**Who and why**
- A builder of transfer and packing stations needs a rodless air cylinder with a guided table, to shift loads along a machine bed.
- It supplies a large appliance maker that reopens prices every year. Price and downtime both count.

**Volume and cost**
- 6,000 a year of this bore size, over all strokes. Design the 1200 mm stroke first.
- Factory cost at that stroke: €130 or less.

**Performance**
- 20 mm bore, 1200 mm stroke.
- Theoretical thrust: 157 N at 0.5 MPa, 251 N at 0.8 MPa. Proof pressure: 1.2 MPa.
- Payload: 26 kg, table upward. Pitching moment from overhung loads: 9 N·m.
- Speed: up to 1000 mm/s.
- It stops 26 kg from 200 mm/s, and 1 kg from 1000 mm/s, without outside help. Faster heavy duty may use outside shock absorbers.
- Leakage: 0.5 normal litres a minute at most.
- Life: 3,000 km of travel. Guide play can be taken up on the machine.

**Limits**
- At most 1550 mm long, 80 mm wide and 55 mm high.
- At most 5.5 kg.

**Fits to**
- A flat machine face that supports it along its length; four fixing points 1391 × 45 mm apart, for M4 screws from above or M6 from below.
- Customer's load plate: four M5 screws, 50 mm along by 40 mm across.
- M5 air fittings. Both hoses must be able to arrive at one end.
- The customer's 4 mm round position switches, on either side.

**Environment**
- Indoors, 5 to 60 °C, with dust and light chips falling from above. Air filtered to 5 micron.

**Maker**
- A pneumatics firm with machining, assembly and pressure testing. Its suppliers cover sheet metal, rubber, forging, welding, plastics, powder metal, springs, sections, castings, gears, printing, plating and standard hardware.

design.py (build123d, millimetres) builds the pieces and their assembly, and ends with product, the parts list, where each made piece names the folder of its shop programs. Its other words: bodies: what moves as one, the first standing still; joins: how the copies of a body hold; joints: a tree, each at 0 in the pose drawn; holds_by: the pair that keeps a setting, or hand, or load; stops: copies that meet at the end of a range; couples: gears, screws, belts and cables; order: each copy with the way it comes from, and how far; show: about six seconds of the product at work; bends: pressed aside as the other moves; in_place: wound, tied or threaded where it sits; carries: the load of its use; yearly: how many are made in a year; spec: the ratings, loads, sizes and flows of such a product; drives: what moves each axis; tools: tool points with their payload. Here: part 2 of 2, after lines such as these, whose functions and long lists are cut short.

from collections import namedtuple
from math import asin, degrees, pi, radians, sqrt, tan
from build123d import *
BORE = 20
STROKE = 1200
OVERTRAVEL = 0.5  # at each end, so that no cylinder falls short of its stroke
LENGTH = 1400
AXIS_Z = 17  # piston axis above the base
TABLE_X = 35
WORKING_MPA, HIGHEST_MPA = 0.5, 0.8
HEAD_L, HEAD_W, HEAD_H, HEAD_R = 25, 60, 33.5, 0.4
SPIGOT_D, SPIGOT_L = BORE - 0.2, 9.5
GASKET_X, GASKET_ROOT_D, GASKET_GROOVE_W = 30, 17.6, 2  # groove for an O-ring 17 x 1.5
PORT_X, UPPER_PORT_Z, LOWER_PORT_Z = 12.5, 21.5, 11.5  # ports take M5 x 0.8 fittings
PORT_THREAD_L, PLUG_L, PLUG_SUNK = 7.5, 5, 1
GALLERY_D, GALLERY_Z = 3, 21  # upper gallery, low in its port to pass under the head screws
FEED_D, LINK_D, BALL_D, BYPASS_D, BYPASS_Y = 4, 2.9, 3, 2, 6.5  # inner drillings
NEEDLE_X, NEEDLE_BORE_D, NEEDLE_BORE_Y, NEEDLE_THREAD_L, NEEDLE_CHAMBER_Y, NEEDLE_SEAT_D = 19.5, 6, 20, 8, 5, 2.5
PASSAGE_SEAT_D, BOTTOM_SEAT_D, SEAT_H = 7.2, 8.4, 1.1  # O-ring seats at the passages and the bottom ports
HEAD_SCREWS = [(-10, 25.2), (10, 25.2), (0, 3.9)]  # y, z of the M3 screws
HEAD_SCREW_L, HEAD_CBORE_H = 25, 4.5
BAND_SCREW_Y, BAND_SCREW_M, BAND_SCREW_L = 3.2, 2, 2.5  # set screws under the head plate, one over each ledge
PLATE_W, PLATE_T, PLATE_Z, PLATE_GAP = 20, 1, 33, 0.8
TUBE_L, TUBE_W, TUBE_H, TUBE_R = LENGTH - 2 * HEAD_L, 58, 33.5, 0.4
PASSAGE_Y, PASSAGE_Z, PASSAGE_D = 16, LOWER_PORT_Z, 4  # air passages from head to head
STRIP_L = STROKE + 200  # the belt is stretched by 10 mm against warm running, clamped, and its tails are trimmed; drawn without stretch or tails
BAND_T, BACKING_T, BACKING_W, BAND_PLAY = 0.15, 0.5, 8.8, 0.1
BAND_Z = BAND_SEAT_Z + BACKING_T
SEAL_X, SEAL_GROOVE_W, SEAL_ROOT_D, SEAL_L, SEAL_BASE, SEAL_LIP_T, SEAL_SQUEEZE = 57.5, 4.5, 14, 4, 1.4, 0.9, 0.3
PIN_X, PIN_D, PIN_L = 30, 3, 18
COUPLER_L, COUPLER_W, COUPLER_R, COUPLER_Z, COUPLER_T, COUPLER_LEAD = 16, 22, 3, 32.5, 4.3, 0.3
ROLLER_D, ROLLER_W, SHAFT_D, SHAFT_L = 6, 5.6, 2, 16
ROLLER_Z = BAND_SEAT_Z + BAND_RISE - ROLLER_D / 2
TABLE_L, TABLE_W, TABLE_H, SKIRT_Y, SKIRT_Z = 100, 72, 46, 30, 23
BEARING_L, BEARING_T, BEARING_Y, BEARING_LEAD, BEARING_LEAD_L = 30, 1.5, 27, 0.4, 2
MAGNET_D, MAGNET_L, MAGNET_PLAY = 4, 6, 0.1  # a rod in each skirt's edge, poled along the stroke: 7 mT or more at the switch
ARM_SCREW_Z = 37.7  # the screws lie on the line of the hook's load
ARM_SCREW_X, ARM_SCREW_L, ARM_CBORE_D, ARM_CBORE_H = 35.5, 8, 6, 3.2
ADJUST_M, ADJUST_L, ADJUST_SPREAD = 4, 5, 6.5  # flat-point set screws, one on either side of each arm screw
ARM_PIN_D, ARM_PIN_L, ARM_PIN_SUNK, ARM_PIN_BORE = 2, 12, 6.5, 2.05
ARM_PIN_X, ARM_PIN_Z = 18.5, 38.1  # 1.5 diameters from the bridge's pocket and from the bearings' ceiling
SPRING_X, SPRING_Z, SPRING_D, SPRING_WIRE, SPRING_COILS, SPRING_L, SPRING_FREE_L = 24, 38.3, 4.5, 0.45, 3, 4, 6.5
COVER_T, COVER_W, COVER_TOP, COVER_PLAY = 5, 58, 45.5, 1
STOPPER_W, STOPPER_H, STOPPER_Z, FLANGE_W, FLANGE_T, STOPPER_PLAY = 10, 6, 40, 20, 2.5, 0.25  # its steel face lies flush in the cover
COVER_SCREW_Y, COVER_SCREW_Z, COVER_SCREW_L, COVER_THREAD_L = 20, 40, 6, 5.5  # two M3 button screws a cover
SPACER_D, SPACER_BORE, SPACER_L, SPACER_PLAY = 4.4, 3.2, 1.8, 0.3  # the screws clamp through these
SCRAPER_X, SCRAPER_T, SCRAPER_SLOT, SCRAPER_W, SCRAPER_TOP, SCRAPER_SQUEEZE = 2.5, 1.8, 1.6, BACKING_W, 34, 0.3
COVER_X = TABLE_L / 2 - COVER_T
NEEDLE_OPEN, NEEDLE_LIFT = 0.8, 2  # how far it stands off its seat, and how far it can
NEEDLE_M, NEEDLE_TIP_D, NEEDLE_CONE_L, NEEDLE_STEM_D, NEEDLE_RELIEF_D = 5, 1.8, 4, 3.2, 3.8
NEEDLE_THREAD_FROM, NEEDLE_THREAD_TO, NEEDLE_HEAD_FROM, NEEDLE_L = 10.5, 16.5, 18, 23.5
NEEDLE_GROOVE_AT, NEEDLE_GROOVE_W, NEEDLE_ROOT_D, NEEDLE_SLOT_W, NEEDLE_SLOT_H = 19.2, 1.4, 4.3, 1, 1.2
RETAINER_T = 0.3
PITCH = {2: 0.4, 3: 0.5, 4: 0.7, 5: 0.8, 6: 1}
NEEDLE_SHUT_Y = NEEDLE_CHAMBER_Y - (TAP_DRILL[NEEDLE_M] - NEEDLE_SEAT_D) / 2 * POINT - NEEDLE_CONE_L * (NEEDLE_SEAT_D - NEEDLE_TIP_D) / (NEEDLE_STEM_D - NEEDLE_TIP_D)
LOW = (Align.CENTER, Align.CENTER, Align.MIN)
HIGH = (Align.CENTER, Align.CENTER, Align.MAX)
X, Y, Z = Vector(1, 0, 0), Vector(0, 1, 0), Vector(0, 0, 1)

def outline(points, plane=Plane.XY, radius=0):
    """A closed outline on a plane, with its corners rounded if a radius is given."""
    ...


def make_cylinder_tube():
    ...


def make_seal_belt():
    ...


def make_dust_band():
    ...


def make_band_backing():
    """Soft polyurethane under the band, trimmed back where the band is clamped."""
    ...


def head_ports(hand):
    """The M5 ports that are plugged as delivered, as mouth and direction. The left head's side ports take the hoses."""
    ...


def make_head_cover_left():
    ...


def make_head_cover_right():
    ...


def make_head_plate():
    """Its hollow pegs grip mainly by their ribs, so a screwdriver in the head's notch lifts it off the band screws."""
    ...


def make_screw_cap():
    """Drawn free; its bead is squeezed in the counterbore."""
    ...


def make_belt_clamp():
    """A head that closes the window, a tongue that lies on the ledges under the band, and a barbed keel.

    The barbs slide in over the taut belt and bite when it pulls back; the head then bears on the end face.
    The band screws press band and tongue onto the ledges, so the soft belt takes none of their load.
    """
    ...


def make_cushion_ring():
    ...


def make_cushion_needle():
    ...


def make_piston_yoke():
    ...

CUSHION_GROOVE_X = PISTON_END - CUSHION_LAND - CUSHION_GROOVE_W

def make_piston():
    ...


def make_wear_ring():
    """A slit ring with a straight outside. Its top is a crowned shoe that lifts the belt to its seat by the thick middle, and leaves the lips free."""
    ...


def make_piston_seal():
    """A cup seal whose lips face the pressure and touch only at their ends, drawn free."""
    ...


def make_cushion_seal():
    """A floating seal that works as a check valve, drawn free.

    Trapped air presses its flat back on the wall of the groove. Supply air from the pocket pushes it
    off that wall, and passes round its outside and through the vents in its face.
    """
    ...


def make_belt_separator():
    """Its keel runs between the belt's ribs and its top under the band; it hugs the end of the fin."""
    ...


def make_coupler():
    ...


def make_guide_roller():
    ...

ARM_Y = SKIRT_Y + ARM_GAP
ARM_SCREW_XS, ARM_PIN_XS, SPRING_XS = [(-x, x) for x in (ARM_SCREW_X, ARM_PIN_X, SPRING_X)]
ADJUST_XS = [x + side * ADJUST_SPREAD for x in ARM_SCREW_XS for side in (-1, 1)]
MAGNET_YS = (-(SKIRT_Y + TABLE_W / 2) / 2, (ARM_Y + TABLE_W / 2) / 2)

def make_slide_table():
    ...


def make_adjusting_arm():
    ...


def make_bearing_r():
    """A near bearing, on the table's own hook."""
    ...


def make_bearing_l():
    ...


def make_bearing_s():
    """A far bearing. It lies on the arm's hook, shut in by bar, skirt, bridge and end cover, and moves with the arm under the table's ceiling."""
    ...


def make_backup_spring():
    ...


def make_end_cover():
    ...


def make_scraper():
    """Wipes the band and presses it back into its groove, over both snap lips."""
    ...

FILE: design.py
def stopper_outline():
    half = [(0, FLANGE_W / 2), (FLANGE_T, FLANGE_W / 2), (FLANGE_T, STOPPER_W / 2), (COVER_T, STOPPER_W / 2)]
    return outline(half + [(x, -y) for x, y in reversed(half)], radius=STOPPER_PLAY)


def make_stopper():
    """Reaches through the end cover: the bolt or absorber of a stroke-adjusting unit strikes its face, and its flange bears on the table."""
    with BuildPart() as part:
        extrude(stopper_outline(), STOPPER_H, dir=Z)
    return part.part


def make_spacer():
    with BuildPart() as part:
        Cylinder(SPACER_D / 2, SPACER_L, align=LOW)
        Hole(SPACER_BORE / 2)
    return part.part


# ---------------------------------------------------------------- bought parts


def hex_socket(z, across, depth):
    with BuildSketch(Plane.XY.offset(z)) as sketch:
        RegularPolygon(across / 2, 6, major_radius=False)
    extrude(sketch.sketch, -depth, mode=Mode.SUBTRACT)


def make_cap_screw(length):
    """ISO 4762, M3."""
    with BuildPart() as part:
        revolve(outline([(0, -length), (1.15, -length), (1.5, 0.35 - length), (1.5, 0), (2.75, 0), (2.75, 2.7), (2.5, 3), (0, 3)], Plane.XZ))
        hex_socket(3, 2.5, 1.6)
    return part.part


def make_button_screw(length):
    """ISO 7380, M3."""
    with BuildPart() as part:
        with BuildSketch(Plane.XZ):
            with BuildLine():
                Polyline((1.15, 1.65), (0, 1.65), (0, -length), (1.15, -length), (1.5, 0.35 - length), (1.5, 0), (2.85, 0), (2.85, 0.25))
                RadiusArc((2.85, 0.25), (1.15, 1.65), -3.3)
            make_face()
        revolve()
        hex_socket(1.65, 2, 1.1)
    return part.part


def make_set_screw(d, length):
    """ISO 4026."""
    with BuildPart() as part:
        Cylinder(d / 2, length, align=HIGH)
        chamfer(part.edges().sort_by(Axis.Z)[0], 0.12 * d)
        hex_socket(0, d / 2, 0.39 * length)
    return part.part


def make_o_ring(bore, cord):
    with BuildPart() as part:
        Torus((bore + cord) / 2, cord / 2)
    return part.part


def make_pin(d, length):
    """A dowel pin, a rod magnet, or a grooved pin drawn without its grooves"""
    with BuildPart() as part:
        Cylinder(d / 2, length, align=LOW)
        chamfer(part.edges().filter_by(GeomType.CIRCLE), 0.2)
    return part.part


def make_spring_pin():
    """ISO 8752, as it sits in its hole."""
    with BuildPart() as part:
        Cylinder(PIN_D / 2, PIN_L)
        chamfer(part.edges().filter_by(GeomType.CIRCLE), 0.3)
        Hole(PIN_D / 2 - 0.6)
        Box(PIN_D, 0.2, PIN_L, align=(Align.MIN, Align.CENTER, Align.CENTER), mode=Mode.SUBTRACT)
    return part.part


def make_retaining_ring():
    """A toothed push-in ring that keeps the needle from being screwed out; drawn without its teeth"""
    with BuildPart() as part:
        Cylinder(NEEDLE_BORE_D / 2, RETAINER_T, align=LOW)
        Hole(NEEDLE_BORE_D / 2 - 0.8)
    return part.part


def make_ball():
    with BuildPart() as part:
        Sphere(BALL_D / 2)
    return part.part


# ---------------------------------------------------------------- assembly


def facing(at, way):
    """A place whose z points that way."""
    return Plane(at, z_dir=way).location


HANDS = (1, -1)
HEADS = [Location((-LENGTH / 2, 0, 0)), Location((LENGTH / 2, 0, 0), (0, 0, 180))]
TABLE = Location((TABLE_X, 0, 0))
ENDS = [TABLE * Rot(0, 0, 180), TABLE]
PISTONS = [end * Pos(0, 0, AXIS_Z) for end in ENDS]
COVERS = [end * Pos(COVER_X, 0, 0) for end in ENDS]
NEEDLE_Y = NEEDLE_SHUT_Y + NEEDLE_OPEN
NEEDLES = [head * Pos(NEEDLE_X, hand * NEEDLE_Y, AXIS_Z) * Rot(0, 0, hand * 90) for head, hand in zip(HEADS, HANDS)]
PLUGS = [head * facing(Vector(at) + way * PLUG_SUNK, -way) for head, hand in zip(HEADS, HANDS) for at, way in head_ports(hand)]
COVER_SCREWS = [cover * Pos(0, y, COVER_SCREW_Z) for cover in COVERS for y in (-COVER_SCREW_Y, COVER_SCREW_Y)]
CAPS = [head * Pos(0, y, z) for head in HEADS for y, z in HEAD_SCREWS] + [screw * Location((COVER_T, 0, 0), (0, 0, 180)) for screw in COVER_SCREWS]


def each(make, places, *sizes):
    piece = make(*sizes)
    return [place * piece for place in places]


if __name__ == "__main__":
    assembly = Compound(children=[
        Location() * make_cylinder_tube(),  # Cylinder tube-1
        Location() * make_seal_belt(),  # Seal belt-1
        Location() * make_dust_band(),  # Dust band-1
        Location() * make_band_backing(),  # Band backing-1
        HEADS[0] * make_head_cover_left(),  # Head cover left-1
        HEADS[1] * make_head_cover_right(),  # Head cover right-1
        *each(make_head_plate, [head * Pos(HEAD_L / 2, 0, PLATE_Z) for head in HEADS]),  # Head plate
        *each(make_belt_clamp, HEADS),  # Belt clamp
        *each(make_cushion_ring, [head * Pos(HEAD_L + SPIGOT_L, 0, AXIS_Z) for head in HEADS]),  # Cushion ring
        *each(make_cushion_needle, NEEDLES),  # Cushion needle
        *each(make_o_ring, [needle * facing((NEEDLE_GROOVE_AT + NEEDLE_GROOVE_W / 2, 0, 0), X) for needle in NEEDLES], 4, 1),  # Needle O-ring
        *each(make_retaining_ring, [needle * facing((NEEDLE_L + NEEDLE_LIFT - NEEDLE_OPEN, 0, 0), X) for needle in NEEDLES]),  # Retaining ring
        *each(make_o_ring, [head * facing((GASKET_X + GASKET_GROOVE_W / 2, 0, AXIS_Z), X) for head in HEADS], 17, 1.5),  # Tube gasket
        *each(make_o_ring, [head * facing((HEAD_L - SEAT_H / 2, y, PASSAGE_Z), X) for head in HEADS for y in (-PASSAGE_Y, PASSAGE_Y)], 4, 1.5),  # Passage O-ring
        *each(make_set_screw, PLUGS, 5, PLUG_L),  # Port plug
        HEADS[1] * Pos(HEAD_L - BALL_D / 2 - 0.2, PASSAGE_Y, GALLERY_Z) * make_ball(),  # Sealing ball-1
        *each(make_cap_screw, [head * facing((HEAD_CBORE_H, y, z), -X) for head in HEADS for y, z in HEAD_SCREWS], HEAD_SCREW_L),  # Head screw
        *each(make_screw_cap, CAPS),  # Screw cap
        *each(make_set_screw, [head * Pos(PORT_X, y, BAND_Z + BAND_T + BAND_SCREW_L) for head in HEADS for y in (-BAND_SCREW_Y, BAND_SCREW_Y)], BAND_SCREW_M, BAND_SCREW_L),  # Band screw
        TABLE * make_piston_yoke(),  # Piston yoke-1
        *each(make_piston, PISTONS),  # Piston
        *each(make_wear_ring, PISTONS),  # Wear ring
        *each(make_piston_seal, [piston * Pos(SEAL_X, 0, 0) for piston in PISTONS]),  # Piston seal
        *each(make_cushion_seal, [piston * Pos(CUSHION_GROOVE_X, 0, 0) for piston in PISTONS]),  # Cushion seal
        *each(make_spring_pin, [piston * facing((PIN_X, 0, 0), Y) for piston in PISTONS]),  # Spring pin
        *each(make_belt_separator, ENDS),  # Belt separator
        TABLE * Pos(0, 0, COUPLER_Z) * make_coupler(),  # Coupler-1
        TABLE * facing((0, 0, ROLLER_Z), Y) * make_guide_roller(),  # Guide roller-1
        TABLE * facing((0, -SHAFT_L / 2, ROLLER_Z), Y) * make_pin(SHAFT_D, SHAFT_L),  # Roller shaft-1
        TABLE * make_slide_table(),  # Slide table-1
        COVERS[0] * make_bearing_r(),  # Bearing R-1
        COVERS[1] * make_bearing_l(),  # Bearing L-1
        TABLE * make_adjusting_arm(),  # Adjusting arm-1
        *each(make_bearing_s, [TABLE * Pos(x, 0, 0) for x in (BEARING_L - COVER_X, COVER_X)]),  # Bearing S
        *each(make_pin, [TABLE * facing((x, SKIRT_Y - ARM_PIN_SUNK, ARM_PIN_Z), Y) for x in ARM_PIN_XS], ARM_PIN_D, ARM_PIN_L),  # Arm pin
        *each(make_backup_spring, [TABLE * facing((x, ARM_Y - SPRING_L, SPRING_Z), Y) for x in SPRING_XS]),  # Backup spring
        *each(make_cap_screw, [TABLE * facing((x, TABLE_W / 2 - ARM_CBORE_H, ARM_SCREW_Z), Y) for x in ARM_SCREW_XS], ARM_SCREW_L),  # Arm screw
        *each(make_set_screw, [TABLE * facing((x, SKIRT_Y + ADJUST_L, ARM_SCREW_Z), Y) for x in ADJUST_XS], ADJUST_M, ADJUST_L),  # Adjusting screw
        *each(make_pin, [TABLE * facing((-MAGNET_L / 2, y, SKIRT_Z + MAGNET_D / 2), X) for y in MAGNET_YS], MAGNET_D, MAGNET_L),  # Magnet
        *each(make_end_cover, COVERS),  # End cover
        *each(make_stopper, [cover * Pos(0, 0, STOPPER_Z - STOPPER_H / 2) for cover in COVERS]),  # Stopper
        *each(make_scraper, [cover * Pos(SCRAPER_X, 0, 0) for cover in COVERS]),  # Scraper
        *each(make_spacer, [screw * facing((0, 0, 0), X) for screw in COVER_SCREWS]),  # Spacer
        *each(make_button_screw, [screw * facing((SPACER_L, 0, 0), X) for screw in COVER_SCREWS], COVER_SCREW_L),  # Cover screw
    ])


def named(piece, *numbers):
    return [f"{piece}-{n}" for n in numbers]


def pairs(*pieces):
    return [copy for piece in pieces for copy in named(piece, 1, 2)]


def put(copies, way, travel):
    return {"put": [copies] if isinstance(copies, str) else copies, "from": list(way), "travel": travel}


def made(folder, material, finish, **more):
    return {"folder": folder, "material": material, "finish": finish, **more}


def head_steps(n, cover):
    """Fitting out one head; inward is the way from its end face to the tube."""
    hand = HANDS[n - 1]
    inward, before = X * hand, (n - 1) * len(head_ports(1))
    plugs = [put(f"Port plug-{before + k}", Vector(-way.X * hand, -way.Y * hand, -way.Z), 10) for k, (_, way) in enumerate(head_ports(hand), 1)]
    return [
        {"put": [cover]},
        *([put("Sealing ball-1", inward, 6)] if hand < 0 else []),
        put(f"Cushion ring-{n}", inward, 12),
        *plugs,
        {"group": f"needle {n}", "steps": [{"put": [f"Cushion needle-{n}"]}, put(f"Needle O-ring-{n}", Y, 8)]},
        put(f"@needle {n}", Y, 30),
        put(f"Retaining ring-{n}", Y, 5),
        put(f"Tube gasket-{n}", inward, 28),
        put(named("Passage O-ring", 2 * n - 1, 2 * n), inward, 5),
    ]


def piston_steps(n):
    outward = X * (2 * n - 3)
    return [{"put": [f"Piston-{n}"]}, put(f"Wear ring-{n}", -outward, 45), put(f"Piston seal-{n}", outward, 10), put(f"Cushion seal-{n}", outward, 8)]


def cover_steps(n):
    """A cover is fitted out and screwed to the table's end, where it shuts the bearings in."""
    outward, screws = X * (2 * n - 3), (2 * n - 1, 2 * n)
    return [
        {"group": f"cover {n}", "steps": [{"put": [f"End cover-{n}"]}, put(f"Stopper-{n}", -outward, 6), put(f"Scraper-{n}", -Z, 6)]},
        put(f"@cover {n}", outward, 10),
        put(named("Spacer", *screws), outward, 8),
        put(named("Cover screw", *screws), outward, 12),
        put(named("Screw cap", *[HEAD_CAPS + k for k in screws]), outward, 5),
    ]


def needle_thread(hand):
    return [{"male": False, "d": NEEDLE_M, "pitch": PITCH[NEEDLE_M], "from": [NEEDLE_X, hand * NEEDLE_BORE_Y, AXIS_Z], "to": [NEEDLE_X, hand * (NEEDLE_BORE_Y - NEEDLE_THREAD_L), AXIS_Z]}]


HEAD_CAPS = 2 * len(HEAD_SCREWS)
CARRIAGE = [
    "Slide table-1", "Piston yoke-1", "Coupler-1", "Roller shaft-1", "Adjusting arm-1", "Bearing R-1", "Bearing L-1",
    *pairs("Piston", "Wear ring", "Piston seal", "Cushion seal", "Spring pin", "Belt separator"),
    *pairs("Bearing S", "Arm pin", "Backup spring", "Arm screw", "Magnet", "End cover", "Stopper", "Scraper"),
    *[copy for piece in ("Adjusting screw", "Spacer", "Cover screw") for copy in named(piece, 1, 2, 3, 4)],
    *named("Screw cap", *range(HEAD_CAPS + 1, len(CAPS) + 1)),
]
HEAD_COVERS = ["Head cover left-1", "Head cover right-1"]
NEAR_END, FAR_END = [end * (STROKE / 2 + OVERTRAVEL) - TABLE_X for end in (-1, 1)]
NEEDLE_NAMES = ["left needle", "right needle"]
NEEDLE_RANGE = [-360 * NEEDLE_OPEN / PITCH[NEEDLE_M], 360 * (NEEDLE_LIFT - NEEDLE_OPEN) / PITCH[NEEDLE_M]]
PISTON_AREA = pi * BORE**2 / 4
GREY = "#8a8a8a"

product = {
    "name": "Rodless air cylinder",
    "yearly": 6000,  # this bore in all strokes: only the tube and the strips change with the stroke
    "pieces": {
        "Cylinder tube": made("cylinder_tube", "aluminium 6063-T6", "#ececec anodised aluminium"),
        "Seal belt": made("seal_belt", "TPU", "black plastic", set=True),
        # The band is slit from strip that is bought blackened
        "Dust band": made("dust_band", "stainless spring steel 301", "blackened steel", flexible=True, set=True),
        "Band backing": made("band_backing", "TPU", "black plastic", set=True),
        "Head cover left": made("head_cover_left", "aluminium 6061-T6", f"{GREY} paint", threads=needle_thread(1)),
        "Head cover right": made("head_cover_right", "aluminium 6061-T6", f"{GREY} paint", threads=needle_thread(-1)),
        "Head plate": made("head_plate", "acetal (POM)", f"{GREY} plastic"),
        "Screw cap": made("screw_cap", "TPE", f"{GREY} plastic"),
        "Belt clamp": made("belt_clamp", "PBT-GF30", "#707070 plastic"),
        "Cushion ring": made("cushion_ring", "brass C360", "brass"),
        "Cushion needle": made("cushion_needle", "free-cutting steel 11SMnPb30", "nickel",
                               threads=[{"male": True, "d": NEEDLE_M, "pitch": PITCH[NEEDLE_M], "from": [NEEDLE_THREAD_FROM, 0, 0], "to": [NEEDLE_THREAD_TO, 0, 0]}]),
        "Piston yoke": made("piston_yoke", "aluminium A380", "aluminium"),
        "Piston": made("piston", "aluminium 6061-T6", "aluminium"),
        "Wear ring": made("wear_ring", "acetal (POM)", "white plastic"),
        "Piston seal": made("piston_seal", "rubber NBR", "black rubber"),
        "Cushion seal": made("cushion_seal", "rubber NBR", "black rubber"),
        "Belt separator": made("belt_separator", "acetal (POM)", "white plastic"),
        "Coupler": made("coupler", "sintered steel", "steel"),
        "Guide roller": made("guide_roller", "acetal (POM)", "white plastic"),
        "Slide table": made("slide_table", "aluminium 6063-T6", f"{GREY} anodised aluminium"),
        # Painted on its outside, with the hook left bare: anodising would cost it a quarter of its fatigue strength
        "Adjusting arm": made("adjusting_arm", "aluminium 6061-T6", f"{GREY} paint"),
        "Bearing R": made("bearing_r", "acetal (POM)", "white plastic"),
        "Bearing L": made("bearing_l", "acetal (POM)", "white plastic"),
        "Bearing S": made("bearing_s", "acetal (POM)", "white plastic"),
        "Backup spring": made("backup_spring", "stainless steel 304", "stainless steel"),
        "End cover": made("end_cover", "PBT-GF30", f"{GREY} plastic"),
        "Scraper": made("scraper", "rubber NBR", "black rubber"),
        "Stopper": made("stopper", "sintered steel", f"{GREY} steel"),
        "Spacer": made("spacer", "stainless steel 303", "stainless steel"),
        "Needle O-ring": {"bought": "ORING 4x1"},
        "Tube gasket": {"bought": "ORING 17x1.5"},
        "Passage O-ring": {"bought": "ORING 4x1.5"},
        "Retaining ring": {"bought": "push-in retaining ring for a 6 mm bore", "material": "spring steel", "finish": "blackened steel", "grams": 0.03},
        "Port plug": {"bought": f"ISO4026 M5x{PLUG_L}", "finish": "nickel"},  # sealed and locked with thread sealant
        "Sealing ball": {"bought": f"BALL {BALL_D}"},
        "Head screw": {"bought": f"ISO4762 M3x{HEAD_SCREW_L}"},
        "Band screw": {"bought": f"ISO4026 M{BAND_SCREW_M}x{BAND_SCREW_L}"},  # 0.1 N m, with thread locker
        "Spring pin": {"bought": f"spring pin ISO 8752 {PIN_D}x{PIN_L}", "material": "spring steel", "finish": "blackened steel", "grams": 0.6},
        "Roller shaft": {"bought": f"ISO2338 {SHAFT_D}x{SHAFT_L}", "finish": "stainless steel"},
        # The screws that ride on the table are set with thread locker
        "Arm screw": {"bought": f"ISO4762 M3x{ARM_SCREW_L}"},
        "Adjusting screw": {"bought": f"ISO4026 M{ADJUST_M}x{ADJUST_L}"},
        "Cover screw": {"bought": f"ISO7380 M3x{COVER_SCREW_L}"},
        # The grooved half, 2.1 over its ridges, is driven into the table; the arm slides on the plain half
        "Arm pin": {"bought": f"grooved pin ISO 8741 {ARM_PIN_D}x{ARM_PIN_L}", "material": "stainless steel 303", "finish": "stainless steel", "grams": 0.3},
        "Magnet": {"bought": f"MAGNET {MAGNET_D}x{MAGNET_L}"},  # NdFeB, 1.3 T, magnetised along its axis
    },
    "bodies": {
        "frame": ["Cylinder tube-1"],
        "carriage": CARRIAGE,
        "roller": ["Guide roller-1"],
        **{name: [f"Cushion needle-{n}", f"Needle O-ring-{n}"] for n, name in enumerate(NEEDLE_NAMES, 1)},
    },
    "joins": [
        ["Band backing-1", "Dust band-1", "glue"],  # bonded over a primer
        ["Sealing ball-1", HEAD_COVERS[1], "press"],
        *[[f"{piece}-{n}", head, "press"] for n, head in enumerate(HEAD_COVERS, 1) for piece in ("Cushion ring", "Retaining ring", "Head plate")],
        *[[f"Screw cap-{n}", holder, "press"] for n, holder in enumerate([head for head in HEAD_COVERS for _ in HEAD_SCREWS] + named("End cover", 1, 1, 2, 2), 1)],
        *[[f"Spring pin-{n}", other, "press"] for n in (1, 2) for other in ("Piston yoke-1", f"Piston-{n}")],
        *[[f"Belt separator-{n}", "Piston yoke-1", "press"] for n in (1, 2)],
        *[[f"Scraper-{n}", f"End cover-{n}", "press"] for n in (1, 2)],
        *[[pin, "Slide table-1", "press"] for pin in pairs("Arm pin")],
        ["Magnet-1", "Slide table-1", "glue"],
        ["Magnet-2", "Adjusting arm-1", "glue"],
    ],
    "joints": [
        {"name": "stroke", "type": "slide", "on": "frame", "moves": "carriage", "at": [TABLE_X, 0, AXIS_Z], "axis": [1, 0, 0], "range": [NEAR_END, FAR_END]},
        {"name": "roller", "type": "hinge", "on": "carriage", "moves": "roller", "at": [TABLE_X, 0, ROLLER_Z], "axis": [0, 1, 0]},
        *[{"name": name, "type": "screw", "on": "frame", "moves": name, "at": list(NEEDLES[n].position), "axis": [0, 1, 0], "pitch": PITCH[NEEDLE_M],
           "range": NEEDLE_RANGE, "holds_by": [f"Needle O-ring-{n + 1}", HEAD_COVERS[n]]} for n, name in enumerate(NEEDLE_NAMES)],
    ],
    "stops": [
        {"joint": "stroke", "at": NEAR_END, "between": ["Piston-1", HEAD_COVERS[0]]},
        {"joint": "stroke", "at": FAR_END, "between": ["Piston-2", HEAD_COVERS[1]]},
        *[{"joint": name, "at": at, "between": [f"Cushion needle-{n}", other]}
          for n, name in enumerate(NEEDLE_NAMES, 1) for at, other in zip(NEEDLE_RANGE, (HEAD_COVERS[n - 1], f"Retaining ring-{n}"))],
    ],
    "couples": [{"follows": "roller", "drive": "stroke", "between": ["Guide roller-1", "Band backing-1"], "friction": True}],
    # In use the belt's dip and the band's arch travel with the carriage, and only separators, wear rings, piston seals, roller and scrapers touch them.
    "bends": [
        *[["Seal belt-1", copy] for copy in ["Piston yoke-1", *pairs("Belt separator", "Piston", "Wear ring", "Piston seal", "Cushion seal")]],
        *[[band, copy] for band in ("Dust band-1", "Band backing-1")
          for copy in ["Piston yoke-1", "Coupler-1", "Guide roller-1", "Roller shaft-1", *pairs("Belt separator", "Scraper", "End cover", "Stopper")]],
    ],
    # Air is the only supply: 0.2 to 0.8 MPa from an outside five-port valve, through the left head's two side ports. There are no electrics.
    "drives": [{"joint": "stroke", "by": ["Cylinder tube-1", "Piston-1"], "rated": round(PISTON_AREA * WORKING_MPA), "peak": round(PISTON_AREA * HIGHEST_MPA), "speed": 1000, "brake": False}],
    # Full load and full speed don't go together: the air cushions stop 26 kg from 200 mm/s and 1 kg from 1000 mm/s (0.7 J). More needs outside shock absorbers.
    "tools": [{"on": "Slide table-1", "at": [TABLE_X, 0, TABLE_H], "payload_kg": 26}],
    "carries": [{"on": ["Slide table-1"], "newtons": 255}],
    # Bore, slit, seals, both strips and the guide faces are coated with grade 2 lithium soap grease before they go together
    "order": [
        {"put": ["Cylinder tube-1"]},
        {"group": "carriage", "steps": [
            {"put": ["Piston yoke-1"]},
            put("Belt separator-1", -X, 25),
            put("Belt separator-2", X, 25),
            {"group": "piston 1", "steps": piston_steps(1)}, put("@piston 1", -X, 32),
            {"group": "piston 2", "steps": piston_steps(2)}, put("@piston 2", X, 32),
            put(named("Spring pin", 1, 2), -Y, 22),
            {"put": ["Seal belt-1"], "in_place": "threaded"},
            put("Coupler-1", Z, 10),
            {"group": "roller", "steps": [{"put": ["Roller shaft-1"]}, put("Guide roller-1", Y, 14)]}, put("@roller", Z, 10),
            # The band is laid over roller and separators from above, before the table covers them
            {"group": "band", "steps": [{"put": ["Dust band-1"]}, put("Band backing-1", -Z, 12)]}, put("@band", Z, 15),
            {"group": "table", "steps": [
                {"put": ["Slide table-1"]},
                put("Magnet-1", -Z, 6),
                put(pairs("Arm pin"), Y, 10),
                put(pairs("Backup spring"), Y, 8),
                {"group": "arm", "steps": [{"put": ["Adjusting arm-1"]}, put("Magnet-2", -Z, 6)]},
                put("@arm", Y, 25),
                # The arm screws draw the arm in against the springs, which opens the hooks for the tube
                put(pairs("Arm screw"), Y, 14),
                put(["Bearing R-1", "Bearing S-1"], -X, 40),
                put(["Bearing L-1", "Bearing S-2"], X, 40),
                *cover_steps(1),
                *cover_steps(2),
            ]},
            put("@table", Z, 25),
        ]},
        put("@carriage", X, (TUBE_L + STRIP_L) / 2 + 5),
        put(named("Adjusting screw", 1, 2, 3, 4), Y, 8),
        {"group": "left head", "steps": head_steps(1, HEAD_COVERS[0])}, put("@left head", -X, 40),
        {"group": "right head", "steps": head_steps(2, HEAD_COVERS[1])}, put("@right head", X, 40),
        put(named("Head screw", 1, 2, 3), -X, 35),
        put(named("Head screw", 4, 5, 6), X, 35),
        # The belt is held taut by its tails while the clamps go in, and trimmed flush before they are pushed home
        put("Belt clamp-1", -X, 25),
        put("Belt clamp-2", X, 25),
        # The band is clamped at the left; three strokes snap it in and drive its slack to the right, where it is clamped last
        put(named("Band screw", 1, 2), Z, 6),
        put(named("Band screw", 3, 4), Z, 6),
        put(named("Head plate", 1, 2), Z, 6),
        put(named("Screw cap", 1, 2, 3), -X, 6),
        put(named("Screw cap", 4, 5, 6), X, 6),
    ],
    "show": [
        {"move": {"stroke": FAR_END}, "seconds": 1.2},
        {"move": {"stroke": NEAR_END}, "seconds": 2},
        {"move": {"stroke": FAR_END}, "seconds": 2},
        {"move": {"stroke": 0}, "seconds": 1.2},
    ],
    "spec": {
        "size": [LENGTH, TABLE_W, TABLE_H],
        "grams": 4950,
        "mates": [["Slide table-1", "M5"], *[[head, "M5"] for head in HEAD_COVERS]],
        "loads": [{"in": "Cylinder tube-1", "bar": 10 * HIGHEST_MPA}, {"joint": "stroke", "newtons": round(PISTON_AREA * HIGHEST_MPA)}],
        "flows": [
            {"of": "air", "bar": 10 * HIGHEST_MPA, "in": [PORT_X - LENGTH / 2, 2 - HEAD_W / 2, z], "out": [end * TUBE_L / 4, 0, AXIS_Z], "bore": 2.5}
            for z, end in ((UPPER_PORT_Z, -1), (LOWER_PORT_Z, 1))
        ],
    },
}
